Subject: Rotary inverted pendulum kit for our control courses

Hello,

We supply teaching equipment to colleges and need a rotary inverted pendulum kit: a motor swings a horizontal arm, and a free pendulum at its end has to be swung up and balanced. We expect to sell 1,000 a year. It is a middle-priced product, since colleges buy a dozen at a time. Students should be able to see how it is put together.

It will be used indoors on ordinary lab desks up to 30 mm thick. After first set-up, students must be able to fix and remove it by hand, without tools (reckon on a 50 N push) and without marking the desk. Everything that moves must stay within a 450 mm circle and below 350 mm above the desk. The whole kit should weigh under 1.5 kg.

Student code goes wrong. The arm will be run flat out by mistake, and the rig must stay put. Arm and pendulum must both turn any number of times without anything winding up. Somebody will also lean on the arm, so 30 N downwards at its end must not leave it bent.

We need the arm's angle to half a degree. We need the pendulum's to a quarter of a degree around both hanging and upright.

Our controller and its supply exist already. The controller gives 12 V through one reversing bridge, limited to 3 A. Its motor lead ends in a six-way JST XH plug: motor, 5 V, count A, count B, ground, motor. The pendulum signal goes to a three-way XH header: 3.3 V, signal, ground, read by a 12-bit input. Please include any tools that first set-up needs.

Regards,
Course equipment purchasing

**Design reasoning**

**What a runaway arm does**

At full speed the arm pulls the base sideways. With the 275 rpm gearmotor chosen below (28.8 rad/s), the unbalance is 62 g of pendulum at 147 mm, 37 g of sensor at 122 mm and a 42 g arm at about 70 mm. That is 0.0166 kg m, and times 28.8² it gives 14 N.

Speed flings the pendulum level, and the feet are then rocked with 2.2 N m. If it passes upright at that speed, the figure is about 2.5 N m. Somebody leaning on the arm past the desk's edge rocks the rig harder: 30 N at 134 − 29 = 105 mm beyond the end of the clamp's bend is 3.2 N m. I size for 3.2.

**Decisions**

1. **Grip the desk; don't weigh it down.** Even if the whole 1.5 kg stood on rubber feet, at a friction of 0.7 it would slide at 1.5 × 9.81 × 0.7 = 10 N, and the arm pulls with 14 N. A screw clamp does it with a small steel frame. The rig bolts onto the clamp's upper jaw.

2. **Stand the gearmotor upright in an open channel.** The box is 2 mm steel, 65 × 65 × 63 mm, open front and back, so the drive stays visible. A closed housing would need a lid and would hide it. The motor is longer than the box is high, so its shaft enters through a slot in the top plate, and its boss then lifts into a 12.5 mm hole. The 33 mm gap between the feet gives its lower end room to dip.

3. **Gear the motor 40:1.** The arm's inertia is about 0.0022 kg m², and the rotor adds 1.7 × 10⁻⁶ × 40² = 0.0027.
   - Rated torque of 0.13 N m gives 0.13 / 0.0049 = 27 rad/s². That is 3.9 m/s² at the pendulum, enough to hold a lean of about 22 degrees.
   - The same motor without gears would manage about 1 degree.
   - Geared 20:1, it would run the arm at 550 rpm. Twice the speed is four times the load: 55 N, and 10 N m at the feet.
   - Stall torque is 0.6 N m, for short bursts.
   - The price of spur gears is backlash.

4. **Give the arm its own bearing.** If the arm stood on the motor's 6 mm shaft, 30 N on its end would bend that with 4 N m: 4,000 / 21 mm³ = 190 MPa, with the gearbox's short bronze bush taking the couple.
   - Instead, a turned drive shaft runs in an 8 × 14 × 4 ball bearing at the top of a 35 mm aluminium column.
   - At full speed the bearing sees 39 N with the pendulum level and about 48 N upright. It stands 35 mm above the gearbox's bush, so somebody leaning on the arm gives it more: 30 × 134 / 35 = 115 N, against a static rating of 385 N.
   - The lean puts 115 × 0.033 = 3.8 N m on the column's foot. Three M3 screws, tightened to 0.5 N m, pull with about 2,500 N together and hold that shut to about 2,500 × 37 / 8 mm = 11.6 N m.

5. **Pass the signal through a slip ring.** A loop of cable would limit the turns, and a radio would need a battery on the arm. The ring has a 6 mm through bore and is rated for 600 rpm. It rides on the shaft and floats 0.6 mm each way on three nylon shoulder screws, so it carries no arm load.

6. **Use one link twice.** Arm and pendulum are the same 2.5 mm aluminium piece, 37 mm wide and 134 mm from hub axis to flange face. The flange seats the sensor on the arm and is the tip weight on the pendulum.
   - 30 N on the arm's end gives 30 × 110 / 32.3 mm³ = 102 MPa at the pair of tie holes, about half the yield.
   - A 2 mm sheet would reach 160 MPa.
   - The sensor's axis is 21.5 mm up, which leaves 1 mm between its case and the arm.

7. **Let the angle sensor be the pivot.** The controller has one analogue input for the pendulum. A conductive-plastic potentiometer with two ball bearings feeds it directly and needs no separate pivot. It reads 345 degrees, and the dead zone is set level, away from hanging and upright.

8. **Count the arm's turns at the motor.** A 26-pole magnet on the rear shaft passes two Hall latches a quarter turn apart. That gives 13 × 4 × 40 = 2,080 counts per arm turn. An encoder on the arm's axis would avoid the backlash but would compete with the slip ring for the shaft. The half degree needs it all the same: at least 2 × 360 / 0.5 = 1,440 counts a turn on the drive shaft, so that one step uses only half of it, at the cost of a taller stack. It has to sit under the slip ring, clear of the leads that turn with the arm. Its seat there, and the way of its wires down to the motor's socket, are still to be worked out.

9. **Size the clamp for a hard hand.** With the handle slid right out, 50 N acts at 42 mm: 2.1 N m, or about 1.1 kN of thrust.
   - The back of the 4 mm S355 frame sees 1,100 × 24 / 171 mm³, plus 4 MPa of pull: 159 MPa, under half its yield of 355.
   - The thrust acts 19 mm inside the end of the bend, so it resists 1,100 × 0.019 = 21 N m. That is over six times the 3.2 N m of a lean, so a lazier hand will do too. With a 20:1 gearbox it would be only twice.

10. **Stand the stop button on the desk.** On the rig, a hand would have to reach for it through the swing. It comes in its own 50 mm box, to be stood outside the 450 mm circle, and latches when hit. The controller's plug goes into the box, and a lead from the box into the motor's socket; the contact opens one motor wire, so it works in both directions. The leads are not drawn.

**Wires that must stay out of the swing**

Three thin leads run from the ring's rotor round the arm's edge to the sensor, under an adhesive clip. Three fixed leads pass round the carrier disc's rim and are tied under it, so a tug doesn't reach the ring. They then run in spiral wrap to the plug. For shipping the lead is wound round the column. In use it goes down the open side of the box, through a clip on the wall and along the desk below the pendulum. The motor's socket sits on the encoder board.

**Making 1,000 a year**

- Box, links and clamp frame: laser and press brake, with no tooling to pay off. Holes near bends are drilled afterwards. White powder coat.
- Carrier disc: laser-cut aluminium, anodised.
- Hubs, drive shaft, column, clamp screw, handle bar and balls: turned from bar. The column's pilot and bearing seat are cut in line in one set-up.
- Pad: spun steel. Its facing: die-cut rubber.
- Encoder board: two-layer FR4. Its two Hall latches are not drawn.
- Bought: gearmotor, slip ring, potentiometer, arm bearing, encoder magnet, self-resetting fuse, stop button with its lead, connectors, standoffs, weld nut, clips, cable tie, spiral wrap, screws and two hex keys.

**Assembly and service**

1. Stick the wall clip in the box. Solder the fuse and the socket to the encoder board and the board to the motor, and press on the magnet.
2. Slide the gearmotor in and lift its boss into the hole.
3. Lock the drive shaft on the motor's shaft. Press the arm bearing into the column, lower the column over the shaft and fit three M3 × 40 screws through column and box into the gearbox.
4. Fit the carrier disc with its standoffs, then the slip ring.
5. Fit hubs to both links and the sensor to the arm. Lock the arm on, solder its leads, set the dead zone and lock the pendulum.
6. Tie and wrap the fixed leads and fit the plug.
7. Glue the facing to the pad. Run the clamp screw through its weld nut into the pad and peen its tip through the upper jaw. Fit the handle.
8. The user bolts the box to the clamp with four M4 screws and the 3 mm key. The 1.5 mm key fits the set screws. The stop button is plugged in between controller and motor.

The drive shaft's lower set screws are hidden by the column, so a motor change means taking the stack off first.

**Check against the brief**

| Target | Verdict |
|---|---|
| 450 mm circle | Met: about 401 mm, pendulum level |
| 350 mm high | Met: 161.5 + 135.3 + 4 = 301 mm above the desk, at the pendulum's corner; 49 mm are left for the arm encoder's taller stack |
| Under 1.5 kg | Met by estimate as modelled: about 1.2 kg, stop button included. Missed with the guard: 1 mm polycarbonate round the swing alone is π × 0.41 × 0.30 m × 1.2 kg/m² = 0.46 kg, which makes about 1.7 kg |
| Desk up to 30 mm | Met: opens to 34.5 mm |
| Fixed by hand, no tools | Met after first set-up: 50 N on the handle gives 21 N m of hold, against 3.2 for a lean |
| No marks on the desk | To be tested: rubber below, but painted steel on top. A 2 mm facing must be added there too; it isn't in the model yet, and would leave an opening of 32.5 mm |
| Stays put at full speed | Met by calculation: 21 N m at full hand force against 2.5; a clamp tightened less than an eighth as hard can lift, and one under about a sixth when somebody leans on the arm |
| Endless turns | Met on both axes: a slip ring for the arm, a potentiometer without end stops for the pendulum |
| 30 N on the arm | Met: 102 MPa in the arm, and 30 × 134 / 18.8 mm³ = 214 MPa at the drive shaft's flat, below yields of about 190 and, for cold-drawn bar, 375 MPa |
| Arm angle to 0.5 degree | Missed: steps are 0.17 degree, but gearbox backlash is an estimated 1 to 2 degrees |
| Pendulum to 0.25 degree | Resolution met: 345 / 4,096 = 0.08 degree; linearity to be tested. A quarter of a degree is only 0.07% of the track, so each sensor must be calibrated at hanging and upright |
| Swing up and balance | To be tested at 275 rpm; sensor drag may reach 2 mN m |
| 12 V, 3 A, XH connectors | Met, without margin: the motor socket is rated for 3 A too |
| Middle price | Not costed: to be priced at 1,000 a year before release |

**Weak spots**

- The swing is unguarded and reaches about 170 mm past the desk's edge: safety in a classroom is missed. A clear guard round the swing must be added, within the 1.5 kg. Still to be worked out are how the rig carries it past the desk's edge, under a pendulum that hangs 26 mm above the feet, and how guard and mounts stay under 0.3 kg.
- The stop button cuts the drive but doesn't brake the arm, which runs on until friction stops it. That hazard stays open: the button needs a changeover contact that also shorts the motor when hit.
- The motor has no cut-out, so the controller must cut the drive after 1 s of stall. As the brief promises only a current limit, the encoder board carries a self-resetting fuse. It holds 1.1 A, three times the rated current, and trips at 2.2 A, below the 3 A of a stall; its trip time is to be tested.
- At full speed the level pendulum twists its pivot with about 0.35 N m and pulls along it with 7.5 N. Over bearings 4.5 mm apart the twist alone is some 78 N each, and it must be tested. With a 20:1 gearbox it would be some 300 N.

**Too open for a classroom**

The model that follows still has the open swing and the encoder behind the gears. Both hold up its release.

design.py (build123d, millimetres) builds the pieces and their assembly, and ends with product, the parts list, where each made piece names the folder of its shop programs. Its other words: bodies: what moves as one, the first standing still; joins: how the copies of a body hold; joints: a tree, each at 0 in the pose drawn; after: joints that move first; holds_by: the pair that keeps a setting, or hand, or load; loose: taken away before the rest moves; couples: gears, screws, belts and cables; cables: drawn only; order: each copy with the way it comes from, and how far; show: about six seconds of the product at work; set: formed after fitting; beside: lies by the product; in_place: wound, tied or threaded where it sits; yearly: how many are made in a year; spec: the ratings, loads, sizes and flows of such a product; turn: leaves its place by turning; drives: what moves each axis; tools: tool points with their payload. Part 1 of 2:

FILE: design.py
from math import acos, asin, atan2, cos, degrees, hypot, pi, radians, sin, tan

from build123d import *


# Pieces are drawn as they stand in use: z along the arm's axis, the box's feet on z = 0.
UP = (Align.CENTER, Align.CENTER, Align.MIN)
DOWN = (Align.CENTER, Align.CENTER, Align.MAX)
M3, M3_PITCH, M3_CLEAR = 3, 0.5, 3.4
M4, M4_PITCH, M4_CLEAR = 4, 0.7, 4.5
SHAFT_D, SHAFT_FIT = 6, 5.97  # the H7 bores, and the motor's, drive and sensor's shafts that slip into them
SHAFT_FLAT = 0.5  # depth of a shaft's flat
RUN = 0.04  # play on the diameter in bushes and bearings


def polar(radius, angle, centre=(0, 0)):
    return centre[0] + radius * cos(radians(angle)), centre[1] + radius * sin(radians(angle))


# Motor box
BOX_W, BOX_D = 65, 65
BOX_H, FOOT_GAP = 63, 33
BOX_T, BOX_BEND_R, BOX_CORNER_R = 2, 1, 2
MOUNT_PITCH = 51  # square of four M4 between box and clamp
MOTOR_X = 2.5  # the gearbox's middle from the box's
BOSS_HOLE_D = 12.5
ENTRY_W, ENTRY_KNEE = 6.5, (1.5, 7)  # the slot by which the motor's shaft goes in, and where it turns square to the edge

# Gearmotor, 37 mm series; z = 0 is its front face
GEARBOX_D, GEARBOX_L = 37, 22
GEARBOX_WALL, GEARBOX_FRONT, GEARBOX_BACK = 1, 4.5, 2.5
BOLT_CIRCLE, BOLT_DEPTH = 31, 3.8  # six M3
OUTPUT_OFFSET, OUTPUT_ANGLE = 7, 210
BOSS_D, BOSS_H, OUTPUT_L, OUTPUT_FLAT_L, OUTPUT_BUSH_D = 11.97, 6, 21, 12, 8
CAN_D, CAN_L, CAN_WALL, CAP_L = 33, 20, 1, 4
CAN_RIM_D, CAN_RIM_L = 32.4, 3  # the thinned rim that is crimped on the end cap
ROTOR_SHAFT_D, ROTOR_D, ROTOR_L, ROTOR_Z = 2, 23, 9, -27
MOTOR_BUSH_D, MOTOR_BUSH_L, MOTOR_NOSE_D, COMMUTATOR_D = 5, 2, 8, 6
TAB_R, TAB_W, TAB_T = 13, 2, 0.5
STAGES = [(0.4, 12, 36), (0.4, 12, 40), (0.4, 12, 48)]  # module, pinion, wheel: 40 to 1
STAGE_Z = [(-18.8, -15.8), (-15.3, -11.8), (-11.3, -5.6)]
GEAR_SHIFT, GEAR_PIN_D, LAST_PIN_ANGLE = 0.3, 2, 70
RATIOS = [wheel / pinion for _, pinion, wheel in STAGES]
CENTRES = [module * (pinion + wheel) / 2 for module, pinion, wheel in STAGES]
OUTPUT = polar(OUTPUT_OFFSET, OUTPUT_ANGLE)
PIN_2 = polar(CENTRES[2], LAST_PIN_ANGLE, OUTPUT)
PIN_2_R = hypot(*PIN_2)
PIN_1 = polar(CENTRES[0], degrees(atan2(PIN_2[1], PIN_2[0]) - acos((CENTRES[0] ** 2 + PIN_2_R ** 2 - CENTRES[1] ** 2) / (2 * CENTRES[0] * PIN_2_R))))
MOTOR_Z = BOX_H - BOX_T
MOTOR_L = GEARBOX_L + CAN_L + CAP_L
AXIS = (MOTOR_X + OUTPUT[0], OUTPUT[1])

# Encoder
BOARD_D, BOARD_T, BOARD_HOLE_D, TAB_HOLE_D = 32, 1.6, 5, 2.3
MAGNET_D, MAGNET_T, MAGNET_BORE = 14.5, 4, 1.94
MAGNET_GAP = 1.6  # from the board, 0.5 clear of the latches; the magnet is pressed flush with the shaft's end
HALL_R = 6.2  # where the field is strongest: 18 mT, and 6 mT at 0.5 more gap, for latches that switch at 2 mT
XH_PITCH, XH_PIN_HOLE = 2.5, 0.95  # JST XH
SOCKET_WAYS, SOCKET_Y, SOCKET_W, SOCKET_H = 6, -9, 17.4, 6.1
FUSE, FUSE_Y = (4.6, 3.2, 1.2), 11.5  # size 1812, opposite the socket and clear of the magnet

# Drive shaft, z = 0 at its lower end
SLEEVE_D, SLEEVE_L, SLEEVE_BORE_L = 11.5, 18, 13.5
SLEEVE_DRILL_D, SLEEVE_DRILL_L = 5, 14.5
SLEEVE_SCREWS = (4.5, 9.5)
NECK_D, NECK_L = 7.99, 16  # 8 g6: it slides in the arm's bearing, whose load turns with it
DRIVE_FLAT_L = 20
DRIVE_Z = MOTOR_Z + OUTPUT_L - SLEEVE_BORE_L

# Bearing column, z = 0 on the box's top, its middle over the gearbox's
COLUMN_D, COLUMN_L = GEARBOX_D, 35
PILOT_D, SEAT_FIT = 12, 13.99  # H7 on the gearbox's boss, and N7 for the bearing, bored in line
ARM_BEARING = (8, 14, 4)  # MR148ZZ: bore, outside, width
COLUMN_ANGLES, COLUMN_HOLE_D = (0, 120, 240), 3.2  # the motor's screws, on the gearbox's bolt circle
DISC_SCREW_ANGLES, DISC_THREAD_L, DISC_DRILL_L = (40, 160, 320), 6.5, 8  # M3, on the same circle
RELIEF_D, RELIEF_DEPTH = 9, 5  # room for the heads of the standoffs' screws

# Slip ring stack
DISC_D, DISC_T = 54, 3
DISC_HOLE_D, DISC_HEAD_D, DISC_CLEAR = 12.4, 5.8, 4.3  # it keeps the bearing's outer ring in, and is located on the heads of the motor's screws
STANDOFF_L, STANDOFF_AF, STANDOFF_CIRCLE = 15, 7, 35
STANDOFF_ANGLES = (60, 180, 300)
RING_FLANGE_D, RING_FLANGE_T, RING_BODY_D, RING_BODY_L = 44.5, 2.5, 22, 12
# The ring rides on the shaft and is only kept from turning: it floats 0.6 each way on its screws' shoulders, and these stand within 0.5 of their places
RING_HOLE_D, SHOULDER_D, SHOULDER_L = 6.2, 5, 3
RING_BEARING = (10, 15, 3)  # 6700: bore, outside, width
RING_COLLAR_D, RING_COLLAR_L, RING_COLLAR_GAP = 14, 6, 0.5
TRACK_D, TRACK_W, TRACK_Z = 11, 1.4, (-2.5, -4.75, -7)
DISC_Z = BOX_H + COLUMN_L
RING_Z = DISC_Z + DISC_T + STANDOFF_L

# Link: arm and pendulum are the same piece; z = 0 is the outer face of its leg
LINK_W, LINK_T, LINK_BEND_R = 37, 2.5, 2.5
LINK_L = 134  # hub axis to the flange's outer face
SENSOR_H = 21.5  # sensor axis from the leg's outer face
SEAT_D, SEAT_CIRCLE = 22, 30
SEAT_ANGLES = (60, 180, 300)
TIE_HOLE_D, TIE_HOLES = 3, [(24, 4), (24, -4), (101, 0)]
KEY_HOLE_D = 4  # the shaft's end stops on its rim, and a screwdriver reaches the sensor's slot
ARM_Z = 140

# Hub, z = 0 on the link
HUB_FLANGE_D, HUB_FLANGE_T, HUB_D, HUB_L = 22, 2, 10, 12
HUB_CIRCLE, HUB_SET_Z, HUB_SET_ANGLE = 16, 8.5, 45
EDGE = 0.3  # chamfer on turned edges
DRIVE_L = ARM_Z - DRIVE_Z

# Angle sensor, WDD35D4 pattern; z = 0 is its mounting face
POT_D, POT_CASE_L, POT_BAND_L, POT_COVER_L = 36, 11.5, 4, 2.5
POT_STEP_D, POT_STEP_L, POT_GROOVE = 33, 1, (2, 2.8)
POT_PILOT_D, POT_PILOT_H, POT_SHAFT_L, POT_ROOM_D = 21.7, 1.5, 17, 32
POT_FRONT, POT_THREAD_L = 5.5, 4.5
POT_BEARING, POT_BEARING_Z = (6, 13, 3.5), (-2.7, -7.2)  # 686, open
POT_TERMINAL_ANGLES, POT_TERMINAL_L = (250, 270, 290), 6.5
POT_L = POT_CASE_L + POT_BAND_L + POT_COVER_L
POT_TERMINAL_Z = -POT_CASE_L - POT_BAND_L / 2

# Sensor lead, wound round the column for shipping
WRAP_D, WRAP_WALL, WRAP_PITCH, WRAP_GAP = 5, 0.4, 9, 2
COIL_R, COIL_PITCH, COIL_TURNS, COIL_START, COIL_Z = 21.2, 6, 3, 210, 91
LEAD_D, WIRE_D, LEAD_ANGLE = 1, 1.5, 130  # rotor leads, fixed leads, and where these leave the ring
ANCHOR_R, ANCHOR_PITCH, ANCHOR_HOLE_D = 22, 7, 3.2  # two holes in the carrier disc, by which the fixed leads are tied under it
TIE_W, TIE_T, TIE_HEAD = 2.5, 1, (5, 4.7, 3.6)
LEAD_COLOURS = ("#c8323c plastic", "#4a9aa4 plastic", "#2a3040 plastic")  # 3.3 V, wiper, ground
PLUG_L, PLUG_W, PLUG_T, PLUG_ANGLE = 7.5, 9.8, 4.8, 270
CLIP_AT, CLIP_L, CLIP_W, CLIP_T = (80, 12), 12, 10, 0.8  # holds the rotor leads on the arm's upper face
WALL_CLIP_Y, WALL_CLIP_Z = 12, 12  # inside the box's left wall: in use it keeps the unwound lead down, under the pendulum's sweep

# Desk clamp; z = 0 is the face that lies on the desk, x = 0 the inside of the back
CLAMP_W, CLAMP_T, CLAMP_CORNER_R = 64, 4, 2
CLAMP_BEND_R = 3.2  # the least that the plate bears on the brake
LONG_JAW, SHORT_JAW, THROAT = 67, 41, 50
MOUNT_X, SPINDLE_X = -35.5, -22
SPINDLE_D, SPINDLE_PITCH, SPINDLE_THREAD_L, SPINDLE_L, SPINDLE_END_D = 10, 1, 65, 78, 8
SPINDLE_NOSE_L = 1.5  # plain, between thread and pad
SPINDLE_TIP_D, SPINDLE_TIP_L = 5, 1.9  # the pad's pivot, with 0.4 of end play
PEEN_D, PEEN_H, PEEN_R = 7.5, 1.5, 0.8  # the head that keeps the pad on, also when it is screwed back onto the nut
PEEN_HOLE_D = 12  # in the long jaw, behind the pad: the peening tool's way
NUT_AF, NUT_H, NUT_HOLE_D = 17, 8, 10.5  # DIN 928 M10 weld nut inside the short jaw, and the hole under it
HANDLE_Z, HANDLE_HOLE_D = -72.5, 4.2
HANDLE_D, BALL_D, BALL_SPACING, BALL_SEAT = 4, 10, 51, 4.5
HANDLE_STUD_L, HANDLE_RELIEF_D, HANDLE_RELIEF_W = 4.8, 2.3, 1.3  # M3
BALL_THREAD_L, BALL_DRILL_L = 5.8, 7  # M3
HANDLE_L = BALL_SPACING - 2 * BALL_SEAT
PAD_D, PAD_T, PAD_DEPTH, PAD_DISH_D, PAD_FLOOR_D, PAD_BEND_R, PAD_HOLE_D = 39, 1.5, 4, 26, 11, 2.5, 5.4
FACING_D, FACING_T = 40, 2
FACING_HOLE_D = 16  # over the pad's hollow, the way to the screw's tip
SPINDLE_Z = -FACING_T - PAD_DEPTH - PAD_T
OPENING = THROAT + SPINDLE_Z - NUT_H

# Hex keys: across flats, long arm, short arm, bend
KEY_AF, KEY_LONG, KEY_SHORT, KEY_BEND_R = 1.5, 62, 22.5, 2.5  # for the M3 set screws
MOUNT_KEY = (3, 64.5, 21.5, 4.5)  # ISO 2936, for the mounting screws: its short arm stands in the box and its lever swings in the open side

CLAMP_AT, CLAMP_TURN, HANDLE_SHIFT = (-111.8, 92.6), 36.8, 2.5
KEY_AT, KEY_TURN = (98, 18), 27.5
SPARES_X, SPARES_Z, SPARES_PITCH = -48, 17, 10  # the four mounting screws, behind the clamp's long jaw
MOUNT_KEY_X, MOUNT_KEY_Z = 2, 8  # their key

# Stop button: its box, neck and head
STOP_W, STOP_H, STOP_WALL, STOP_CORNER_R = 50, 28, 2, 3
STOP_NECK_D, STOP_NECK_H, STOP_HEAD_D, STOP_HEAD_H = 16, 6, 30, 8
STOP_AT = (64, 85)


def section(points):
    """A half section (radius, z) to revolve about z."""
    with BuildSketch(Plane.XZ) as half:
        Polygon(*points, align=None)
    return half.sketch


def revolved(points):
    """The solid of a half section, to be cut where it is placed."""
    return Solid.revolve(section(points).face(), 360, Axis.Z)


def make_motor_box():
    inner_w, inner_h = BOX_W - 2 * BOX_T, BOX_H - 2 * BOX_T
    with BuildPart() as box:
        with BuildSketch(Plane.XZ):
            with Locations((0, BOX_H / 2)):
                RectangleRounded(BOX_W, BOX_H, BOX_BEND_R + BOX_T)
                RectangleRounded(inner_w, inner_h, BOX_BEND_R, mode=Mode.SUBTRACT)
            Rectangle(FOOT_GAP, 3 * BOX_T, mode=Mode.SUBTRACT)
        extrude(amount=BOX_D / 2, both=True)
        fillet([e for e in box.edges().filter_by(Axis.Z) if abs(abs(e.center().X) - FOOT_GAP / 2) < 0.01], BOX_CORNER_R)
        with BuildSketch():
            with GridLocations(MOUNT_PITCH, MOUNT_PITCH, 2, 2):
                Circle(M4_CLEAR / 2)
        extrude(amount=BOX_T, mode=Mode.SUBTRACT)
        extrude(motor_cutout(), amount=BOX_T, mode=Mode.SUBTRACT)
    return box.part


def motor_cutout():
    """Boss hole, entry slot and three screw holes in the box's top."""
    with BuildSketch(Plane.XY.offset(MOTOR_Z)) as cutout:
        with Locations(AXIS):
            Circle(BOSS_HOLE_D / 2)
        SlotCenterPoint(tuple((a + b) / 2 for a, b in zip(AXIS, ENTRY_KNEE)), ENTRY_KNEE, ENTRY_W)
        with Locations(ENTRY_KNEE):
            Rectangle(ENTRY_W, BOX_D / 2, align=(Align.CENTER, Align.MIN))
        with Locations((MOTOR_X, 0)), Locations(*COLUMN_PLACES):
            Circle(M3_CLEAR / 2)
    return cutout.sketch


def make_link():
    bend = LINK_BEND_R + LINK_T
    with BuildPart() as link:
        with BuildSketch(Plane.XZ):
            with Locations((LINK_L - bend, bend)):
                Circle(bend)
                Circle(LINK_BEND_R, mode=Mode.SUBTRACT)
                Rectangle(bend, bend, align=(Align.MIN, Align.MAX), mode=Mode.INTERSECT)
        extrude(amount=LINK_W / 2, both=True)
        with BuildSketch():  # leg
            Circle(LINK_W / 2)
            Rectangle(LINK_L - bend, LINK_W, align=(Align.MIN, Align.CENTER))
            Circle(KEY_HOLE_D / 2, mode=Mode.SUBTRACT)
            with PolarLocations(HUB_CIRCLE / 2, 4):
                Circle(M3 / 2, mode=Mode.SUBTRACT)
            with Locations(*TIE_HOLES):
                Circle(TIE_HOLE_D / 2, mode=Mode.SUBTRACT)
        extrude(amount=LINK_T)
        with BuildSketch(SEAT_PLANE):  # flange with the sensor's seat
            Circle(LINK_W / 2)
            Rectangle(SENSOR_H - bend, LINK_W, align=(Align.MAX, Align.CENTER))
            with Locations((bend - SENSOR_H, 0)):
                Rectangle(bend, LINK_W, align=(Align.MAX, Align.CENTER), mode=Mode.SUBTRACT)
            Circle(SEAT_D / 2, mode=Mode.SUBTRACT)
        extrude(amount=LINK_T)
        with Locations(SEAT_PLANE.offset(LINK_T)), Locations(*SEAT_PLACES):
            Hole(M3_CLEAR / 2, LINK_T + 0.5)
    return link.part


def make_hub():
    """Flange coupling for a 6 mm shaft: four M3 on 16 mm, two set screws."""
    with BuildPart() as hub:
        Cylinder(HUB_FLANGE_D / 2, HUB_FLANGE_T, align=UP)
        Cylinder(HUB_D / 2, HUB_L, align=UP)
        Hole(SHAFT_D / 2)
        rims = hub.edges().filter_by(GeomType.CIRCLE)
        chamfer([e for e in rims if e.radius != HUB_D / 2 or e.center().Z > HUB_FLANGE_T], EDGE)
        with PolarLocations(HUB_CIRCLE / 2, 4):
            Hole(M3_CLEAR / 2)
        with Locations(Pos(0, 0, HUB_SET_Z) * Rot(0, 0, HUB_SET_ANGLE) * Rot(0, 90, 0)):
            Cylinder(M3 / 2, HUB_FLANGE_D, mode=Mode.SUBTRACT)
    return hub.part


def make_drive_shaft():
    """From the motor's 6 mm D shaft through the arm's bearing and the slip ring to the arm's hub."""
    neck = SLEEVE_L + NECK_L
    point = SLEEVE_DRILL_D / 2 / tan(radians(59))
    with BuildPart() as shaft:
        revolve(section([(0, SLEEVE_DRILL_L + point), (SLEEVE_DRILL_D / 2, SLEEVE_DRILL_L), (SLEEVE_DRILL_D / 2, SLEEVE_BORE_L), (SHAFT_D / 2, SLEEVE_BORE_L),
                         (SHAFT_D / 2, EDGE), (SHAFT_D / 2 + EDGE, 0), (SLEEVE_D / 2 - EDGE, 0), (SLEEVE_D / 2, EDGE),
                         (SLEEVE_D / 2, SLEEVE_L - EDGE), (SLEEVE_D / 2 - EDGE, SLEEVE_L), (NECK_D / 2, SLEEVE_L), (NECK_D / 2, neck - 1), (SHAFT_FIT / 2, neck),
                         (SHAFT_FIT / 2, DRIVE_L - EDGE), (SHAFT_FIT / 2 - EDGE, DRIVE_L), (0, DRIVE_L)]))
        with Locations((SHAFT_D / 2 - SHAFT_FLAT, 0, DRIVE_L)):
            Box(SHAFT_D, SHAFT_D, DRIVE_FLAT_L, align=(Align.MIN, Align.CENTER, Align.MAX), mode=Mode.SUBTRACT)
        with Locations(*[Pos(0, 0, z) * Rot(0, 90, 0) for z in SLEEVE_SCREWS]):
            Cylinder(M3 / 2, SLEEVE_D, align=UP, mode=Mode.SUBTRACT)
    return shaft.part


def make_bearing_column():
    """Centres on the gearbox's boss, carries the arm's bearing and shuts the drive shaft off from the lead."""
    seat, pilot, floor = SEAT_FIT / 2, PILOT_D / 2, COLUMN_L - ARM_BEARING[2]
    core = (M3 - M3_PITCH) / 2
    with BuildPart() as column:
        Cylinder(COLUMN_D / 2, COLUMN_L, align=UP)
        chamfer(column.edges().filter_by(GeomType.CIRCLE), EDGE)
        with Locations(OUTPUT):
            add(revolved([(0, 0), (pilot + EDGE, 0), (pilot, EDGE), (pilot, floor), (seat, floor), (seat, COLUMN_L - EDGE), (seat + EDGE, COLUMN_L), (0, COLUMN_L)]), mode=Mode.SUBTRACT)
        with Locations((0, 0, COLUMN_L)):
            with Locations(*COLUMN_PLACES):
                Hole(COLUMN_HOLE_D / 2)
            with Locations(*DISC_SCREW_PLACES):
                add(revolved([(0, 0), (M3 / 2, 0), (M3 / 2, -DISC_THREAD_L), (core, -DISC_THREAD_L), (core, -DISC_DRILL_L), (0, -DISC_DRILL_L - core / tan(radians(59)))]), mode=Mode.SUBTRACT)
            with Locations(*RELIEF_PLACES):
                Hole(RELIEF_D / 2, RELIEF_DEPTH)
    return column.part


def carrier_outline():
    """The disc about the arm's axis. The nearest of the motor's screws stands in a notch of its middle hole."""
    with BuildSketch() as outline:
        Circle(DISC_D / 2)
        Circle(DISC_HOLE_D / 2, mode=Mode.SUBTRACT)
        near = HEAD_PLACES[-1]
        SlotCenterPoint((near[0] / 2, near[1] / 2), near, DISC_HEAD_D, mode=Mode.SUBTRACT)
        for _, d, places in DISC_HOLES:
            with Locations(*places):
                Circle(d / 2, mode=Mode.SUBTRACT)
    return outline.sketch


def make_carrier_disc():
    """Lies on the column and carries the slip ring's standoffs."""
    with BuildPart() as disc:
        extrude(carrier_outline(), amount=DISC_T)
    return disc.part


def make_encoder_board():
    with BuildPart() as board:
        with BuildSketch():
            Circle(BOARD_D / 2)
            Circle(BOARD_HOLE_D / 2, mode=Mode.SUBTRACT)
            with Locations((-TAB_R, 0), (TAB_R, 0)):
                Circle(TAB_HOLE_D / 2, mode=Mode.SUBTRACT)
            with Locations((0, SOCKET_Y)), GridLocations(XH_PITCH, 0, SOCKET_WAYS, 1):
                Circle(XH_PIN_HOLE / 2, mode=Mode.SUBTRACT)
        extrude(amount=BOARD_T)
    return board.part


def make_clamp_frame():
    with BuildPart() as frame:
        with BuildSketch(Plane.XZ):
            with Locations((CLAMP_T, -THROAT / 2)):
                RectangleRounded(2 * LONG_JAW, THROAT + 2 * CLAMP_T, CLAMP_BEND_R + CLAMP_T, align=(Align.MAX, Align.CENTER))
            with Locations((0, -THROAT / 2)):
                RectangleRounded(3 * LONG_JAW, THROAT, CLAMP_BEND_R, align=(Align.MAX, Align.CENTER), mode=Mode.SUBTRACT)
            with Locations((-LONG_JAW, 0), (-SHORT_JAW, -THROAT)):
                Rectangle(2 * LONG_JAW, 3 * CLAMP_T, align=(Align.MAX, Align.CENTER), mode=Mode.SUBTRACT)
        extrude(amount=CLAMP_W / 2, both=True)
        fillet([e for e in frame.edges().filter_by(Axis.Z) if e.center().X < 1 - SHORT_JAW], CLAMP_CORNER_R)
        with Locations((MOUNT_X, 0, CLAMP_T)), GridLocations(MOUNT_PITCH, MOUNT_PITCH, 2, 2):
            Hole(M4 / 2, CLAMP_T)
        with Locations((SPINDLE_X, 0, CLAMP_T)):
            Hole(PEEN_HOLE_D / 2, CLAMP_T)
        with Locations((SPINDLE_X, 0, -THROAT)):
            Hole(NUT_HOLE_D / 2, CLAMP_T)
    return frame.part


def make_clamp_screw():
    """z = 0 is the shoulder that pushes the pad, which turns on the tip behind its peened head."""
    r, end, tip, head = SPINDLE_D / 2, SPINDLE_END_D / 2, SPINDLE_TIP_D / 2, PEEN_D / 2
    with BuildPart() as screw:
        revolve(section([(0, SPINDLE_TIP_L + PEEN_H), (head, SPINDLE_TIP_L + PEEN_H), (head, SPINDLE_TIP_L), (tip, SPINDLE_TIP_L), (tip, 0),
                         (end, 0), (end, -SPINDLE_NOSE_L), (r, end - r - SPINDLE_NOSE_L), (r, r - end - SPINDLE_THREAD_L), (end, -SPINDLE_THREAD_L),
                         (end, 1 - SPINDLE_L), (end - 1, -SPINDLE_L), (0, -SPINDLE_L)]))
        fillet(screw.edges().filter_by(GeomType.CIRCLE).group_by(Axis.Z)[-1], PEEN_R)
        with Locations(Pos(0, 0, HANDLE_Z) * Rot(0, 90, 0)):
            Cylinder(HANDLE_HOLE_D / 2, SPINDLE_D, mode=Mode.SUBTRACT)
    return screw.part


def pad_inside():
    """The hollow side of the dished pad, from its axis to its rim."""
    with BuildLine() as line:
        FilletPolyline((0, PAD_T), (PAD_FLOOR_D / 2, PAD_T), (PAD_DISH_D / 2, PAD_T + PAD_DEPTH), (PAD_D / 2, PAD_T + PAD_DEPTH), radius=PAD_BEND_R + PAD_T)
    return line.wire()


def make_pad():
    with BuildPart() as pad:
        with BuildSketch(Plane.XZ):
            with BuildLine():
                add(pad_inside())
                offset(amount=PAD_T, side=Side.RIGHT)
            make_face()
        revolve()
        Hole(PAD_HOLE_D / 2)
    return pad.part


def make_pad_facing():
    with BuildPart() as facing:
        Cylinder(FACING_D / 2, FACING_T, align=UP)
        Hole(FACING_HOLE_D / 2)
    return facing.part


def make_handle_bar():
    half, stud, root = HANDLE_L / 2, M3 / 2, HANDLE_RELIEF_D / 2
    end = [(HANDLE_D / 2, half), (root, half), (root, half + HANDLE_RELIEF_W), (stud, half + HANDLE_RELIEF_W), (stud, half + HANDLE_STUD_L - EDGE), (stud - EDGE, half + HANDLE_STUD_L), (0, half + HANDLE_STUD_L)]
    with BuildPart() as bar:
        revolve(section([(r, -z) for r, z in end[::-1]] + end))
    return bar.part


def make_handle_ball():
    """z = 0 is the flat that seats on the bar's shoulder."""
    core = (M3 - M3_PITCH) / 2
    with BuildPart() as ball:
        with Locations((0, 0, BALL_SEAT)):
            Sphere(BALL_D / 2)
        split(bisect_by=Plane.XY)
        revolve(section([(0, 0), (M3 / 2, 0), (M3 / 2, BALL_THREAD_L), (core, BALL_THREAD_L), (core, BALL_DRILL_L), (0, BALL_DRILL_L + core / tan(radians(59)))]), mode=Mode.SUBTRACT)
    return ball.part


# The gearmotor's parts, one bought unit

def gear_outline(stage, wheel, z, turn=0):
    """20 degree involute teeth of a stage's pinion or wheel, a tooth pointing along turn."""
    module, teeth = STAGES[stage][0], STAGES[stage][2 if wheel else 1]
    shift = -GEAR_SHIFT if wheel else GEAR_SHIFT
    pitch, pressure = module * teeth / 2, radians(20)
    base, tip, root = pitch * cos(pressure), pitch + module * (1 + shift), pitch - module * (1.25 - shift)
    involute = lambda a: tan(a) - a
    half = lambda r: degrees((pi / 2 + 2 * shift * tan(pressure) - 0.1) / teeth + involute(pressure) - involute(acos(min(base / r, 1))))
    foot = max(base, root + 0.05)
    flank = [root, foot, (2 * foot + tip) / 3, (foot + 2 * tip) / 3, tip]
    tooth = [(r, -half(r)) for r in flank] + [(r, half(r)) for r in flank[::-1]]
    with BuildSketch(Plane.XY.offset(z)) as outline:
        Polygon(*[polar(r, turn + a + 360 * k / teeth) for k in range(teeth) for r, a in tooth], align=None)
    return outline.sketch


def mesh_turn(stage, wheel):
    """The turn at which a stage's pinion points a tooth, and its wheel a gap, along their line of centres."""
    (x0, y0), (x1, y1) = [(0, 0), PIN_1, PIN_2, OUTPUT][stage:stage + 2]
    return degrees(atan2(y1 - y0, x1 - x0)) + (180 + 180 / STAGES[stage][2] if wheel else 0)


def make_gearbox_housing():
    with BuildPart() as housing:
        Cylinder(GEARBOX_D / 2, GEARBOX_L, align=DOWN)
        chamfer(housing.edges().filter_by(GeomType.CIRCLE), EDGE)
        with Locations((0, 0, -GEARBOX_FRONT)):
            Cylinder(GEARBOX_D / 2 - GEARBOX_WALL, GEARBOX_L, align=DOWN, mode=Mode.SUBTRACT)
        with Locations(OUTPUT):
            Cylinder(BOSS_D / 2, BOSS_H, align=UP)
            chamfer(housing.edges().group_by(Axis.Z)[-1], EDGE)
            Hole(OUTPUT_BUSH_D / 2)
        with PolarLocations(BOLT_CIRCLE / 2, 6):
            Hole(M3 / 2, BOLT_DEPTH)
    return housing.part


def make_gearbox_plate():
    """The back plate with the two pins on which the cluster gears run."""
    with BuildPart() as plate:
        with BuildSketch(Plane.XY.offset(-GEARBOX_L)):
            Circle(GEARBOX_D / 2 - GEARBOX_WALL)
            Circle(MOTOR_NOSE_D / 2, mode=Mode.SUBTRACT)
        extrude(amount=GEARBOX_BACK)
        floor = GEARBOX_BACK - GEARBOX_L
        for stage, pin in enumerate((PIN_1, PIN_2)):
            with Locations((*pin, floor)):
                Cylinder(GEAR_PIN_D / 2, -GEARBOX_FRONT - floor, align=UP)
                Cylinder(GEAR_PIN_D / 2 + 0.6, STAGE_Z[stage][0] - floor - 0.05, align=UP)
            with Locations((*pin, -GEARBOX_FRONT)):
                Cylinder(GEAR_PIN_D / 2 + 0.6, -GEARBOX_FRONT - STAGE_Z[stage + 1][1] - 0.35, align=DOWN)
    return plate.part


def make_cluster_gear(stage):
    """The wheel of one stage with the pinion of the next."""
    (low, mid), (_, high) = STAGE_Z[stage:stage + 2]
    with BuildPart() as gear:
        extrude(gear_outline(stage, True, low, mesh_turn(stage, True)), amount=mid - low)
        extrude(gear_outline(stage + 1, False, mid, mesh_turn(stage + 1, False)), amount=high - mid + 0.2)
        Hole((GEAR_PIN_D + RUN) / 2, GEARBOX_L)
    return gear.part


def make_output_bush():
    with BuildPart() as bush:
        bore, top = SHAFT_D / 2, BOSS_H - 1
        revolve(section([(bore, top), (OUTPUT_BUSH_D / 2, top), (OUTPUT_BUSH_D / 2, -GEARBOX_FRONT), (5, -GEARBOX_FRONT), (5, STAGE_Z[2][1] + 0.05), (bore, STAGE_Z[2][1] + 0.05)]))
    return bush.part


def make_output_shaft():
    low, high = STAGE_Z[2]
    with BuildPart() as shaft:
        with Locations((0, 0, high)):
            Cylinder(SHAFT_FIT / 2, OUTPUT_L - high, align=UP)
        chamfer(shaft.edges().group_by(Axis.Z)[-1], EDGE)
        with Locations(Rot(0, 0, FLAT_ANGLE) * Pos(SHAFT_D / 2 - SHAFT_FLAT, 0, OUTPUT_L)):
            Box(SHAFT_D, SHAFT_D, OUTPUT_FLAT_L, align=(Align.MIN, Align.CENTER, Align.MAX), mode=Mode.SUBTRACT)
        with Locations((0, 0, BOSS_H - 0.95)):
            Cylinder(OUTPUT_BUSH_D / 2 - 0.2, 0.7, align=UP)  # retaining ring
        extrude(gear_outline(2, True, low, mesh_turn(2, True)), amount=high - low)
    return shaft.part


def make_motor_can():
    front, r, rim, step = -GEARBOX_L, CAN_D / 2, CAN_RIM_D / 2, CAN_RIM_L - GEARBOX_L - CAN_L
    with BuildPart() as can:
        revolve(section([(MOTOR_BUSH_D / 2, front + MOTOR_BUSH_L), (MOTOR_NOSE_D / 2, front + MOTOR_BUSH_L), (MOTOR_NOSE_D / 2, front), (r - 1, front), (r, front - 1), (r, step), (rim, step), (rim, front - CAN_L),
                         (r - CAN_WALL, front - CAN_L), (r - CAN_WALL, front - 1.5), (r - 1.5, front - CAN_WALL), (MOTOR_BUSH_D / 2, front - CAN_WALL)]))
        with Locations((0, 0, front - CAN_L)), PolarLocations(r, 4, 45):
            Box(3, 2.5, 1.2, align=UP, mode=Mode.SUBTRACT)  # crimps that hold the end cap
    return can.part


def make_field_magnet():
    with BuildPart() as magnet:
        low, high = ROTOR_Z - ROTOR_L - 2, ROTOR_Z + 2
        revolve(section([(ROTOR_D / 2 + 0.4, low), (CAN_D / 2 - CAN_WALL, low), (CAN_D / 2 - CAN_WALL, high), (ROTOR_D / 2 + 0.4, high)]), revolution_arc=130)
    return magnet.part


def make_end_cap():
    seam, r = CAP_L - MOTOR_L, CAN_D / 2
    with BuildPart() as cap:
        revolve(section([(MOTOR_BUSH_D / 2, seam), (r - 2.2, seam), (r - 2.2, seam + 2), (r - CAN_WALL, seam + 2), (r - CAN_WALL, seam), (r, seam), (r, -MOTOR_L), (r - 1.5, -MOTOR_L),
                         (r - 1.5, seam - 1.6), (MOTOR_NOSE_D / 2, seam - 1.6), (MOTOR_NOSE_D / 2, -MOTOR_L), (MOTOR_BUSH_D / 2, -MOTOR_L)]))
        with Locations((-TAB_R, 0, seam), (TAB_R, 0, seam)):
            Box(TAB_T, TAB_W, CAP_L, mode=Mode.SUBTRACT)
    return cap.part


def make_motor_bush():
    with BuildPart() as bush:
        Cylinder(MOTOR_BUSH_D / 2, MOTOR_BUSH_L, align=UP)
        Hole((ROTOR_SHAFT_D + RUN) / 2)
    return bush.part


def make_brush():
    """Solder tab, leaf and brush block."""
    seam = CAP_L - MOTOR_L
    with BuildPart() as brush:
        with Locations((TAB_R, 0, seam + 2)):
            Box(TAB_T, TAB_W, CAP_L + BOARD_T + 3.2, align=DOWN)
        with Locations((TAB_R, 0, seam + 2)):
            Box(TAB_R - COMMUTATOR_D / 2 - 2, TAB_T, 1.6, align=(Align.MAX, Align.CENTER, Align.MAX))
        with Locations((COMMUTATOR_D / 2, 0, seam + 2)):
            Box(3, 2, 1.8, align=(Align.MIN, Align.CENTER, Align.MAX))
    return brush.part


def make_armature():
    """Shaft, three-pole lamination stack and pinion."""
    low, high = STAGE_Z[0]
    with BuildPart() as armature:
        with BuildSketch(Plane.XY.offset(ROTOR_Z)):
            Circle(ROTOR_D / 2)
            Circle(ROTOR_D / 2 - 1.5, mode=Mode.SUBTRACT)
            with PolarLocations(ROTOR_D / 2, 3, 60):
                Rectangle(5, 2, mode=Mode.SUBTRACT)
            Circle(COMMUTATOR_D / 2)
            with PolarLocations(0, 3):
                Rectangle(ROTOR_D / 2 - 1, 3, align=(Align.MIN, Align.CENTER))
        extrude(amount=-ROTOR_L)
        with Locations((0, 0, low)):
            Cylinder(ROTOR_SHAFT_D / 2, low + MOTOR_L + BOARD_T + MAGNET_GAP + MAGNET_T, align=DOWN)
        with Locations((0, 0, ROTOR_Z)):
            Cylinder(2, -GEARBOX_L - ROTOR_Z - 0.1, align=UP)  # thrust collar
        extrude(gear_outline(0, False, low, mesh_turn(0, False)), amount=high - low)
    return armature.part


def make_winding():
    """Three coils and the commutator."""
    middle = ROTOR_Z - ROTOR_L / 2
    with BuildPart() as winding:
        with Locations((0, 0, middle)), PolarLocations(6.1, 3):
            Box(5, 9, ROTOR_L + 4)
        fillet([e for e in winding.edges() if abs(e.length - 5) < 0.01], 1.9)
        with Locations((0, 0, middle)), PolarLocations(6.1, 3):
            Box(6, 3, ROTOR_L, mode=Mode.SUBTRACT)
        with Locations((0, 0, ROTOR_Z - ROTOR_L)):
            Cylinder(COMMUTATOR_D / 2, ROTOR_Z - ROTOR_L + MOTOR_L - CAP_L - 0.1, align=DOWN)
            Cylinder(4.5, 1.5, align=DOWN)
            Hole(ROTOR_SHAFT_D / 2, CAN_L)
    return winding.part


def make_encoder_magnet():
    with BuildPart() as magnet:
        Cylinder(MAGNET_D / 2, MAGNET_T, align=UP)
        chamfer(magnet.edges().filter_by(GeomType.CIRCLE), EDGE)
        Hole(MAGNET_BORE / 2)
    return magnet.part


def make_motor_socket():
    """JST S6B-XH-A: the pin row on the origin, the mouth toward -y."""
    with BuildPart() as socket:
        with Locations((0, -2.2, 0)):
            Box(SOCKET_W, 7, SOCKET_H, align=(Align.CENTER, Align.MAX, Align.MIN))
            with GridLocations(SOCKET_W - 1.2, 0, 2, 1):
                Box(1.2, 4.5, SOCKET_H, align=(Align.CENTER, Align.MIN, Align.MIN))
        with Locations((0, -3.7, 0.8)):
            Box(SOCKET_W - 1.6, 7, SOCKET_H - 1.6, align=(Align.CENTER, Align.MAX, Align.MIN), mode=Mode.SUBTRACT)
        with Locations((0, -9.2, SOCKET_H)), GridLocations((SOCKET_WAYS - 1) * XH_PITCH, 0, 2, 1):
            Box(1.4, 6, 2, mode=Mode.SUBTRACT)  # keyways
        with Locations((0, 0, 3.7)), GridLocations(XH_PITCH, 0, SOCKET_WAYS, 1):
            Box(0.64, 0.64, 7.1, align=DOWN)
            Box(0.64, 8, 0.64, align=(Align.CENTER, Align.MAX, Align.MAX))
    return socket.part


def make_motor_fuse():
    with BuildPart() as fuse:
        Box(*FUSE, align=UP)
    return fuse.part


# The slip ring's parts, one bought unit; z = 0 is the underside of its flange

def make_ring_housing():
    seat, width = RING_BEARING[1] / 2, RING_BEARING[2]
    room, top, low = RING_BODY_D / 2 - 1.2, RING_FLANGE_T, -RING_BODY_L
    with BuildPart() as housing:
        revolve(section([(seat, top), (RING_FLANGE_D / 2, top), (RING_FLANGE_D / 2, 0), (RING_BODY_D / 2, 0), (RING_BODY_D / 2, low), (seat, low),
                         (seat, low + width), (room, low + width), (room, top - width), (seat, top - width)]))
        with Locations(*[(x, y, top) for x, y in STANDOFF_PLACES]):
            Hole(RING_HOLE_D / 2)
    return housing.part


def make_ring_rotor():
    """Insulating sleeve with the collar that locks it to the shaft."""
    collar = RING_FLANGE_T + RING_COLLAR_GAP
    with BuildPart() as rotor:
        with Locations((0, 0, -RING_BODY_L)):
            Cylinder((RING_BEARING[0] - RUN) / 2, RING_BODY_L + collar, align=UP)
        with Locations((0, 0, collar)):
            Cylinder(RING_COLLAR_D / 2, RING_COLLAR_L, align=UP)
        Hole(SHAFT_D / 2 + 0.02)
        with Locations(Pos(0, 0, RING_SET_Z) * Rot(0, 90, 0)):
            Cylinder(M3 / 2, RING_COLLAR_D, align=UP, mode=Mode.SUBTRACT)
    return rotor.part


def make_contact_ring():
    with BuildPart() as ring:
        Cylinder(TRACK_D / 2, TRACK_W)
        Hole((RING_BEARING[0] - RUN) / 2)
    return ring.part


def make_ring_brush():
    """A vee of spring wire that lies on both sides of its ring."""
    wire, root = 0.38, RING_BODY_D / 2 - 1.2 - 0.3
    spread = degrees(asin((TRACK_D + wire) / 2 / root))
    with BuildPart() as brush:
        for side in (1, -1):
            with Locations(Pos(root, 0, 0) * Rot(0, 0, side * spread) * Rot(0, -90, 0)):
                Cylinder(wire / 2, root, align=UP)
        with Locations((root, 0, 0)):
            Box(1.6, 2, 1.2)
        Cylinder(RING_BODY_D / 2 - 1.2, 2, mode=Mode.INTERSECT)
    return brush.part


def make_ball_bearing(bore, outside, width):
    """Both rings and their balls, on z = 0."""
    ring, mean = (outside - bore) / 8, (outside + bore) / 4
    with BuildPart() as bearing:
        with BuildSketch():
            Circle(outside / 2)
            Circle(outside / 2 - ring, mode=Mode.SUBTRACT)
            Circle(bore / 2 + ring)
            Circle(bore / 2, mode=Mode.SUBTRACT)
        extrude(amount=width)
        with Locations((0, 0, width / 2)), PolarLocations(mean, 9):
            Sphere(1.3 * ring)
    return bearing.part


# The angle sensor's parts, one bought unit

def make_sensor_case():
    r, step, seat = POT_D / 2, POT_STEP_D / 2, POT_BEARING[1] / 2
    front, back = POT_GROOVE
    with BuildPart() as case:
        revolve(section([(seat, POT_PILOT_H), (POT_PILOT_D / 2, POT_PILOT_H), (POT_PILOT_D / 2, 0), (step, 0), (step, -POT_STEP_L), (r, -POT_STEP_L), (r, -front), (step, -front), (step, -back), (r, -back),
                         (r, -POT_CASE_L), (POT_ROOM_D / 2, -POT_CASE_L), (POT_ROOM_D / 2, -POT_FRONT), (seat + 2, -POT_FRONT), (seat + 2, POT_BEARING_Z[1]), (seat, POT_BEARING_Z[1])]))
        with Locations(*SEAT_PLACES):
            Hole(M3 / 2, POT_THREAD_L)
    return case.part


def make_sensor_track():
    """The insulating band, with the plate that carries the resistive track."""
    r, front, back = POT_D / 2, -POT_CASE_L, -POT_CASE_L - POT_BAND_L
    with BuildPart() as track:
        revolve(section([(POT_ROOM_D / 2, front), (r - 0.5, front), (r, front - 0.5), (r, back + 0.5), (r - 0.5, back), (2, back), (2, back + 1.5), (11, back + 1.5), (11, back + 1.7), (14, back + 1.7), (14, back + 1.5), (POT_ROOM_D / 2, back + 1.5)]))
        with Locations((0, 0, POT_TERMINAL_Z)):
            with Locations(*[Rot(0, 0, a) * Pos(r - 1, 0, 0) * Rot(0, 90, 0) for a in POT_TERMINAL_ANGLES]):
                Cylinder(0.6, POT_TERMINAL_L + 1, align=UP)
                Cylinder(1.2, 1.8, align=UP)
    return track.part


def make_sensor_cover():
    with BuildPart() as cover:
        with Locations((0, 0, -POT_L)):
            Cylinder(POT_D / 2, POT_COVER_L, align=UP)
        chamfer(cover.edges().group_by(Axis.Z)[0], 0.8)
        with Locations((0, 0, -POT_L)):
            Cylinder(2.2, 0.8, align=UP, mode=Mode.SUBTRACT)
    return cover.part


def make_sensor_cover_screw():
    with BuildPart() as screw:
        with Locations((0, 0, -POT_L)):
            Cylinder(2.2, 0.8, align=UP)
            Box(3, 0.6, 1, mode=Mode.SUBTRACT)
            Box(0.6, 3, 1, mode=Mode.SUBTRACT)
    return screw.part


def make_sensor_shaft():
    """The shaft with its retaining ring, wiper carrier and wiper."""
    inner, track = POT_BEARING_Z[1] - 0.1, 1.7 - POT_CASE_L - POT_BAND_L
    with BuildPart() as shaft:
        with Locations((0, 0, inner)):
            Cylinder(SHAFT_FIT / 2, POT_SHAFT_L - inner, align=UP)
        chamfer(shaft.edges().group_by(Axis.Z)[-1], EDGE)
        with Locations((0, 0, POT_SHAFT_L)):
            Box(0.8, SHAFT_D, 2, mode=Mode.SUBTRACT)
        with Locations((0, 0, POT_BEARING_Z[0] + POT_BEARING[2] + 0.1)):
            Cylinder(3.8, 0.6, align=UP)
        with Locations((0, 0, inner)):
            Cylinder(3.8, 4, align=DOWN)
        with Locations((0, 0, inner - 3)):
            Box(13.5, 4, 1, align=(Align.MAX, Align.CENTER, Align.MAX))
        with Locations((-12.5, 0, inner - 3)):
            Box(2, 0.4, inner - 3 - track, align=DOWN)
    return shaft.part


# Other bought parts

def make_standoff(af, length, thread):
    with BuildPart() as standoff:
        Cylinder(0.59 * af, length, align=UP)
        chamfer(standoff.edges().filter_by(GeomType.CIRCLE), 0.08 * af)
        with BuildSketch():
            RegularPolygon(af / 2, 6, major_radius=False)
        extrude(amount=length, mode=Mode.INTERSECT)
        Hole(thread / 2)
    return standoff.part


def make_bearing_ring(outer):
    """A ring of the arm's bearing, on z = 0; balls and shields go with the outer one."""
    bore, outside, width = ARM_BEARING
    ring, inside = (outside - bore) / 8, bore / 2 + (outside - bore) / 8
    with BuildPart() as part:
        if outer:
            Cylinder(outside / 2, width, align=UP)
            Hole(outside / 2 - ring)
            with Locations((0, 0, width / 2)):
                Cylinder(outside / 2 - ring, width - 2 * EDGE)
            Hole(inside + RUN / 2)
        else:
            Cylinder(inside, width, align=UP)
            Hole(bore / 2)
    return part.part


def make_weld_nut():
    with BuildPart() as nut:
        Box(NUT_AF, NUT_AF, NUT_H, align=UP)
        chamfer(nut.edges().filter_by(Axis.Z), 1)
        Hole(SPINDLE_D / 2)
    return nut.part


def make_lead_clip(lead):
    """A self-adhesive base with a tongue that lies on a lead of that diameter."""
    with BuildPart() as clip:
        Box(CLIP_L, CLIP_W, CLIP_T, align=UP)
        Box(CLIP_L / 2, CLIP_W - 2, lead + 2 * CLIP_T, align=UP)
        with Locations((0, 2 - CLIP_W / 2, CLIP_T)):
            Box(CLIP_L, CLIP_W, lead, align=(Align.CENTER, Align.MIN, Align.MIN), mode=Mode.SUBTRACT)
        with Locations((0, CLIP_W / 2 - 1, CLIP_T + lead)):
            Box(CLIP_L / 2, CLIP_T, lead / 3, align=(Align.CENTER, Align.MAX, Align.MAX))  # barb
    return clip.part


def make_cable_tie():
    """Drawn tight round the disc's web and the three leads under it; z = 0 is the disc's underside."""
    span = ANCHOR_PITCH - 2 * TIE_T
    with BuildPart() as tie:
        with BuildSketch(Plane.XZ):
            with Locations((0, (DISC_T - WIRE_D) / 2)):
                RectangleRounded(span + 2 * TIE_T, DISC_T + WIRE_D + 2 * TIE_T, TIE_T)
                Rectangle(span, DISC_T + WIRE_D, mode=Mode.SUBTRACT)
        extrude(amount=TIE_W / 2, both=True)
        with Locations(((span + TIE_T) / 2, 0, DISC_T)):
            Box(*TIE_HEAD, align=UP)
    return tie.part


def make_screw(d, length, head_d, head_h, crown, key=0):
    """The head stands on z = 0, its edge rounded by crown; key is the hexagon socket, else a cross recess."""
    with BuildPart() as screw:
        Cylinder(d / 2, length, align=DOWN)
        chamfer(screw.edges().group_by(Axis.Z)[0], 0.12 * d)
        if head_h:
            Cylinder(head_d / 2, head_h, align=UP)
            fillet(screw.edges().group_by(Axis.Z)[-1], crown)
        with BuildSketch(Plane.XY.offset(head_h)):
            if key:
                RegularPolygon(key / 2, 6, major_radius=False)
            else:
                Rectangle(d, 0.22 * d)
                Rectangle(0.22 * d, d)
        extrude(amount=-0.6 * (head_h or d), mode=Mode.SUBTRACT)
    return screw.part


def make_ring_screw():
    """A pan head shoulder screw; z = 0 is the shoulder's end, which seats on the standoff."""
    with BuildPart() as screw:
        with Locations((0, 0, SHOULDER_L)):
            add(make_screw(M4, 10, 8, 3.1, 1.6))
        Cylinder(SHOULDER_D / 2, SHOULDER_L, align=UP)
    return screw.part


def coil(turns, radius=0.0, angle=0.0):
    """A point of the wound lead, turns from its start; radius and angle place it within the lead's section."""
    out, up = polar(radius, angle)
    return (*polar(COIL_R + out, COIL_START + 360 * turns, (MOTOR_X, 0)), COIL_Z - COIL_PITCH * turns + up)


def make_spiral_wrap():
    """A strip wound round the three fixed leads."""
    wraps = round(COIL_TURNS * 2 * pi * COIL_R / WRAP_PITCH)
    lap, steps = COIL_TURNS / wraps, 8
    width = lap * (1 - WRAP_GAP / WRAP_PITCH)
    corners = [(0, WRAP_D / 2), (width, WRAP_D / 2), (width, WRAP_D / 2 - WRAP_WALL), (0, WRAP_D / 2 - WRAP_WALL)]
    with BuildPart() as wrap:
        rims = [Edge.make_spline([coil(k * lap / steps + along, radius, 90 + 360 * k / steps) for k in range((wraps - 1) * steps + 1)], parameters=list(range((wraps - 1) * steps + 1))) for along, radius in corners]
        sides = [Face.make_surface_from_curves(a, b) for a, b in zip(rims, rims[1:] + rims[:1])]
        ends = [Face(Wire.make_polygon([rim @ end for rim in rims])) for end in (0, 1)]
        add(Solid(Shell(sides + ends)))
    return wrap.part


def make_sensor_plug():
    """JST XHP-3: the leads enter at z = 0."""
    with BuildPart() as plug:
        Box(PLUG_W - 1.6, PLUG_T - 0.7, PLUG_L, align=UP)
        Box(PLUG_W, PLUG_T, 1, align=UP)
        with Locations((0, PLUG_T / 2 - 0.3, 0)), GridLocations(2 * XH_PITCH, 0, 2, 1):
            Box(0.9, 0.6, PLUG_L - 1, align=UP)  # keys
        with Locations((0, 0, PLUG_L)), GridLocations(XH_PITCH, 0, 3, 1):
            Box(1, 1, 6, mode=Mode.SUBTRACT)
    return plug.part


def make_hex_key(af, long, short, bend):
    with BuildPart() as key:
        with BuildLine():
            FilletPolyline((-long, 0), (0, 0), (0, short), radius=bend)
        with BuildSketch(Plane.YZ.offset(-long)):
            RegularPolygon(af / 2, 6, major_radius=False)
        sweep()
    return key.part


def make_stop_button():
    """A latching button on its box, which stands on the desk."""
    with BuildPart() as button:
        Box(STOP_W, STOP_W, STOP_H, align=UP)
        fillet(button.edges().filter_by(Axis.Z), STOP_CORNER_R)
        Box(STOP_W - 2 * STOP_WALL, STOP_W - 2 * STOP_WALL, STOP_H - STOP_WALL, align=UP, mode=Mode.SUBTRACT)  # room for the contact, which is not drawn
        with Locations((0, 0, STOP_H)):
            Cylinder(STOP_NECK_D / 2, STOP_NECK_H, align=UP)
        with Locations((0, 0, STOP_H + STOP_NECK_H)):
            Cylinder(STOP_HEAD_D / 2, STOP_HEAD_H, align=UP)
    return button.part


# Sizes that follow from the others
SEAT_PLANE = Plane((LINK_L - LINK_T, 0, SENSOR_H), x_dir=(0, 0, 1), z_dir=(1, 0, 0))
SEAT_PLACES = [polar(SEAT_CIRCLE / 2, a) for a in SEAT_ANGLES]
BOLT_PLACES = [polar(BOLT_CIRCLE / 2, a) for a in range(0, 360, 60)]
STANDOFF_PLACES = [polar(STANDOFF_CIRCLE / 2, a) for a in STANDOFF_ANGLES]
COLUMN_PLACES = [polar(BOLT_CIRCLE / 2, a) for a in COLUMN_ANGLES]
DISC_SCREW_PLACES = [polar(BOLT_CIRCLE / 2, a) for a in DISC_SCREW_ANGLES]
RELIEF_PLACES = [polar(STANDOFF_CIRCLE / 2, a, OUTPUT) for a in STANDOFF_ANGLES[::2]]  # the third head stands clear of the column
COLUMN_MIDDLE = (-OUTPUT[0], -OUTPUT[1])  # from the arm's axis
HEAD_PLACES = [polar(BOLT_CIRCLE / 2, a, COLUMN_MIDDLE) for a in COLUMN_ANGLES]
DISC_HOLES = [("standoff screw", DISC_CLEAR, STANDOFF_PLACES),
              ("motor screw's head", DISC_HEAD_D, HEAD_PLACES[:-1]),
              ("disc screw", M3_CLEAR, [polar(BOLT_CIRCLE / 2, a, COLUMN_MIDDLE) for a in DISC_SCREW_ANGLES]),
              ("cable tie", ANCHOR_HOLE_D, [polar(ANCHOR_PITCH / 2, LEAD_ANGLE + a, polar(ANCHOR_R, LEAD_ANGLE)) for a in (-90, 90)])]
RING_SET_Z = RING_FLANGE_T + RING_COLLAR_GAP + RING_COLLAR_L / 2
PENDULUM_X = LINK_L - LINK_T + POT_SHAFT_L + LINK_T  # its outer face from the arm's axis

AXIS_H = BOX_D / 2 - AXIS[1]
TERMINAL_X, TERMINAL_Y = LINK_L - LINK_T + POT_TERMINAL_Z, POT_D / 2 + POT_TERMINAL_L
ARM_SAG = degrees(asin(AXIS_H / hypot(TERMINAL_X, TERMINAL_Y)) - atan2(TERMINAL_Y, TERMINAL_X)) - 0.02
FLAT_ANGLE = ARM_SAG - HUB_SET_ANGLE
RIG = Pos(0, 0, BOX_D / 2) * Rot(-90, 0, 0)
MOTOR = RIG * Pos(MOTOR_X, 0, MOTOR_Z)
BOARD = MOTOR * Pos(0, 0, -MOTOR_L) * Rot(180, 0, 0)
COLUMN = RIG * Pos(MOTOR_X, 0, BOX_H)
STACK = RIG * Pos(*AXIS)
ANCHOR = STACK * Rot(0, 0, LEAD_ANGLE - 90) * Pos(0, ANCHOR_R, DISC_Z)
WALL_CLIP = RIG * Location(Plane((BOX_T - BOX_W / 2, WALL_CLIP_Y, WALL_CLIP_Z), x_dir=(0, 1, 0), z_dir=(1, 0, 0)))
SLIP_RING = STACK * Pos(0, 0, RING_Z)
DRIVE = STACK * Rot(0, 0, FLAT_ANGLE)
ARM = STACK * Rot(0, 0, ARM_SAG) * Pos(0, 0, ARM_Z)
SENSOR = ARM * Location(SEAT_PLANE)

PIVOT_H = AXIS_H - PENDULUM_X * sin(radians(ARM_SAG))
PENDULUM_DROP = degrees(asin((PIVOT_H / cos(radians(ARM_SAG)) - LINK_W / 2) / (LINK_L - LINK_T)))
PENDULUM = ARM * Pos(PENDULUM_X, 0, SENSOR_H) * Rot(PENDULUM_DROP, 0, 0) * Location(Plane((0, 0, 0), x_dir=(0, 0, -1), z_dir=(-1, 0, 0)))
ARM_HUB = ARM * Rot(180, 0, 0)
PENDULUM_HUB = PENDULUM * Pos(0, 0, LINK_T) * Rot(0, 0, 90)
CLAMP = Pos(*CLAMP_AT, CLAMP_W / 2) * Rot(0, 0, CLAMP_TURN) * Rot(-90, 0, 0)
SPINDLE = CLAMP * Pos(SPINDLE_X, 0, SPINDLE_Z)
HANDLE = SPINDLE * Pos(HANDLE_SHIFT, 0, HANDLE_Z) * Rot(0, 90, 0)
PLUG = RIG * Pos(MOTOR_X, 0, BOX_H + PLUG_W / 2) * Rot(0, 0, PLUG_ANGLE) * Pos(COIL_R, -PLUG_L / 2, 0) * Rot(-90, 0, 0) * Rot(0, 0, 90)


def radial(frame, angle, radius, z):
    """A set screw's place: its outer end at radius, pointing at the axis."""
    return frame * Rot(0, 0, angle) * Pos(radius, 0, z) * Rot(0, 90, 0)


if __name__ == "__main__":
    link, hub, ball = make_link(), make_hub(), make_handle_ball()
    field_magnet, motor_bush, brush = make_field_magnet(), make_motor_bush(), make_brush()
    contact_ring, ring_brush = make_contact_ring(), make_ring_brush()
    ring_bearing, sensor_bearing = make_ball_bearing(*RING_BEARING), make_ball_bearing(*POT_BEARING)
    standoff, ring_screw = make_standoff(STANDOFF_AF, STANDOFF_L, M4), make_ring_screw()
    sensor_screw, disc_screw = (make_screw(M3, length, 5.7, 1.65, 1.4, 2) for length in (6, 8))
    hub_screw, motor_screw = (make_screw(M3, length, 5.5, 3, 0.3, 2.5) for length in (5, 40))
    standoff_screw, mounting_screw = make_screw(M4, 8, 7, 4, 0.4, 3), make_screw(M4, 6, 7, 4, 0.4, 3)
    long_set_screw, short_set_screw = make_screw(M3, 5, 0, 0, 0, KEY_AF), make_screw(M3, 3, 0, 0, 0, KEY_AF)
    flat, round_side = SHAFT_D / 2 - SHAFT_FLAT, SHAFT_FIT / 2
    assembly = Compound(children=[
        RIG * make_motor_box(),  # Motor box-1
        MOTOR * make_gearbox_housing(),  # Gearbox housing-1
        MOTOR * make_gearbox_plate(),  # Gearbox plate-1
        MOTOR * Pos(*OUTPUT) * make_output_bush(),  # Output bush-1
        MOTOR * Pos(*OUTPUT) * make_output_shaft(),  # Output shaft-1
        MOTOR * Pos(*PIN_1) * make_cluster_gear(0),  # First cluster gear-1
        MOTOR * Pos(*PIN_2) * make_cluster_gear(1),  # Second cluster gear-1
        MOTOR * make_motor_can(),  # Motor can-1
        *[MOTOR * Rot(0, 0, a) * field_magnet for a in (25, 205)],  # Field magnet
        MOTOR * make_end_cap(),  # Motor end cap-1
        *[MOTOR * Pos(0, 0, z) * motor_bush for z in (-GEARBOX_L, CAP_L - MOTOR_L - MOTOR_BUSH_L)],  # Motor bush
        *[MOTOR * Rot(0, 0, a) * brush for a in (0, 180)],  # Motor brush
        MOTOR * make_armature(),  # Armature-1
        MOTOR * make_winding(),  # Armature winding-1
        BOARD * make_encoder_board(),  # Encoder board-1
        BOARD * Pos(0, SOCKET_Y, BOARD_T) * make_motor_socket(),  # Motor socket-1
        BOARD * Pos(0, FUSE_Y, BOARD_T) * make_motor_fuse(),  # Motor fuse-1
        BOARD * Pos(0, 0, BOARD_T + MAGNET_GAP) * make_encoder_magnet(),  # Encoder magnet-1
        DRIVE * Pos(0, 0, DRIVE_Z) * make_drive_shaft(),  # Drive shaft-1
        *[radial(DRIVE, 0, flat + 3, DRIVE_Z + z) * short_set_screw for z in SLEEVE_SCREWS],  # Shaft set screw
        COLUMN * make_bearing_column(),  # Bearing column-1
        STACK * Pos(0, 0, DISC_Z - ARM_BEARING[2]) * make_bearing_ring(True),  # Arm bearing outer ring-1
        STACK * Pos(0, 0, DISC_Z - ARM_BEARING[2]) * make_bearing_ring(False),  # Arm bearing inner ring-1
        *[COLUMN * Pos(x, y, COLUMN_L) * motor_screw for x, y in COLUMN_PLACES],  # Motor screw
        STACK * Pos(0, 0, DISC_Z) * make_carrier_disc(),  # Carrier disc-1
        *[COLUMN * Pos(x, y, COLUMN_L + DISC_T) * disc_screw for x, y in DISC_SCREW_PLACES],  # Disc screw
        *[STACK * Pos(x, y, DISC_Z + DISC_T) * standoff for x, y in STANDOFF_PLACES],  # Standoff
        *[STACK * Pos(x, y, DISC_Z) * Rot(180, 0, 0) * standoff_screw for x, y in STANDOFF_PLACES],  # Standoff screw
        SLIP_RING * make_ring_housing(),  # Slip ring housing-1
        *[SLIP_RING * Pos(0, 0, z) * ring_bearing for z in (-RING_BODY_L, RING_FLANGE_T - RING_BEARING[2])],  # Slip ring bearing
        *[SLIP_RING * Rot(0, 0, LEAD_ANGLE) * Pos(0, 0, z) * ring_brush for z in TRACK_Z],  # Slip ring brush
        DRIVE * Pos(0, 0, RING_Z) * make_ring_rotor(),  # Slip ring rotor-1
        *[DRIVE * Pos(0, 0, RING_Z + z) * contact_ring for z in TRACK_Z],  # Contact ring
        radial(DRIVE, 0, flat + 3, RING_Z + RING_SET_Z) * short_set_screw,  # Shaft set screw-3
        *[SLIP_RING * Pos(x, y) * ring_screw for x, y in STANDOFF_PLACES],  # Slip ring screw
        ARM * link,  # Arm-1
        PENDULUM * link,  # Pendulum-1
        *[frame * hub for frame in (ARM_HUB, PENDULUM_HUB)],  # Hub
        *[frame * Pos(*polar(HUB_CIRCLE / 2, a), HUB_FLANGE_T) * hub_screw for frame in (ARM_HUB, PENDULUM_HUB) for a in range(0, 360, 90)],  # Hub screw
        *[radial(ARM_HUB, HUB_SET_ANGLE + a, r + 5, HUB_SET_Z) * long_set_screw for a, r in ((0, flat), (180, round_side))],  # Hub set screw
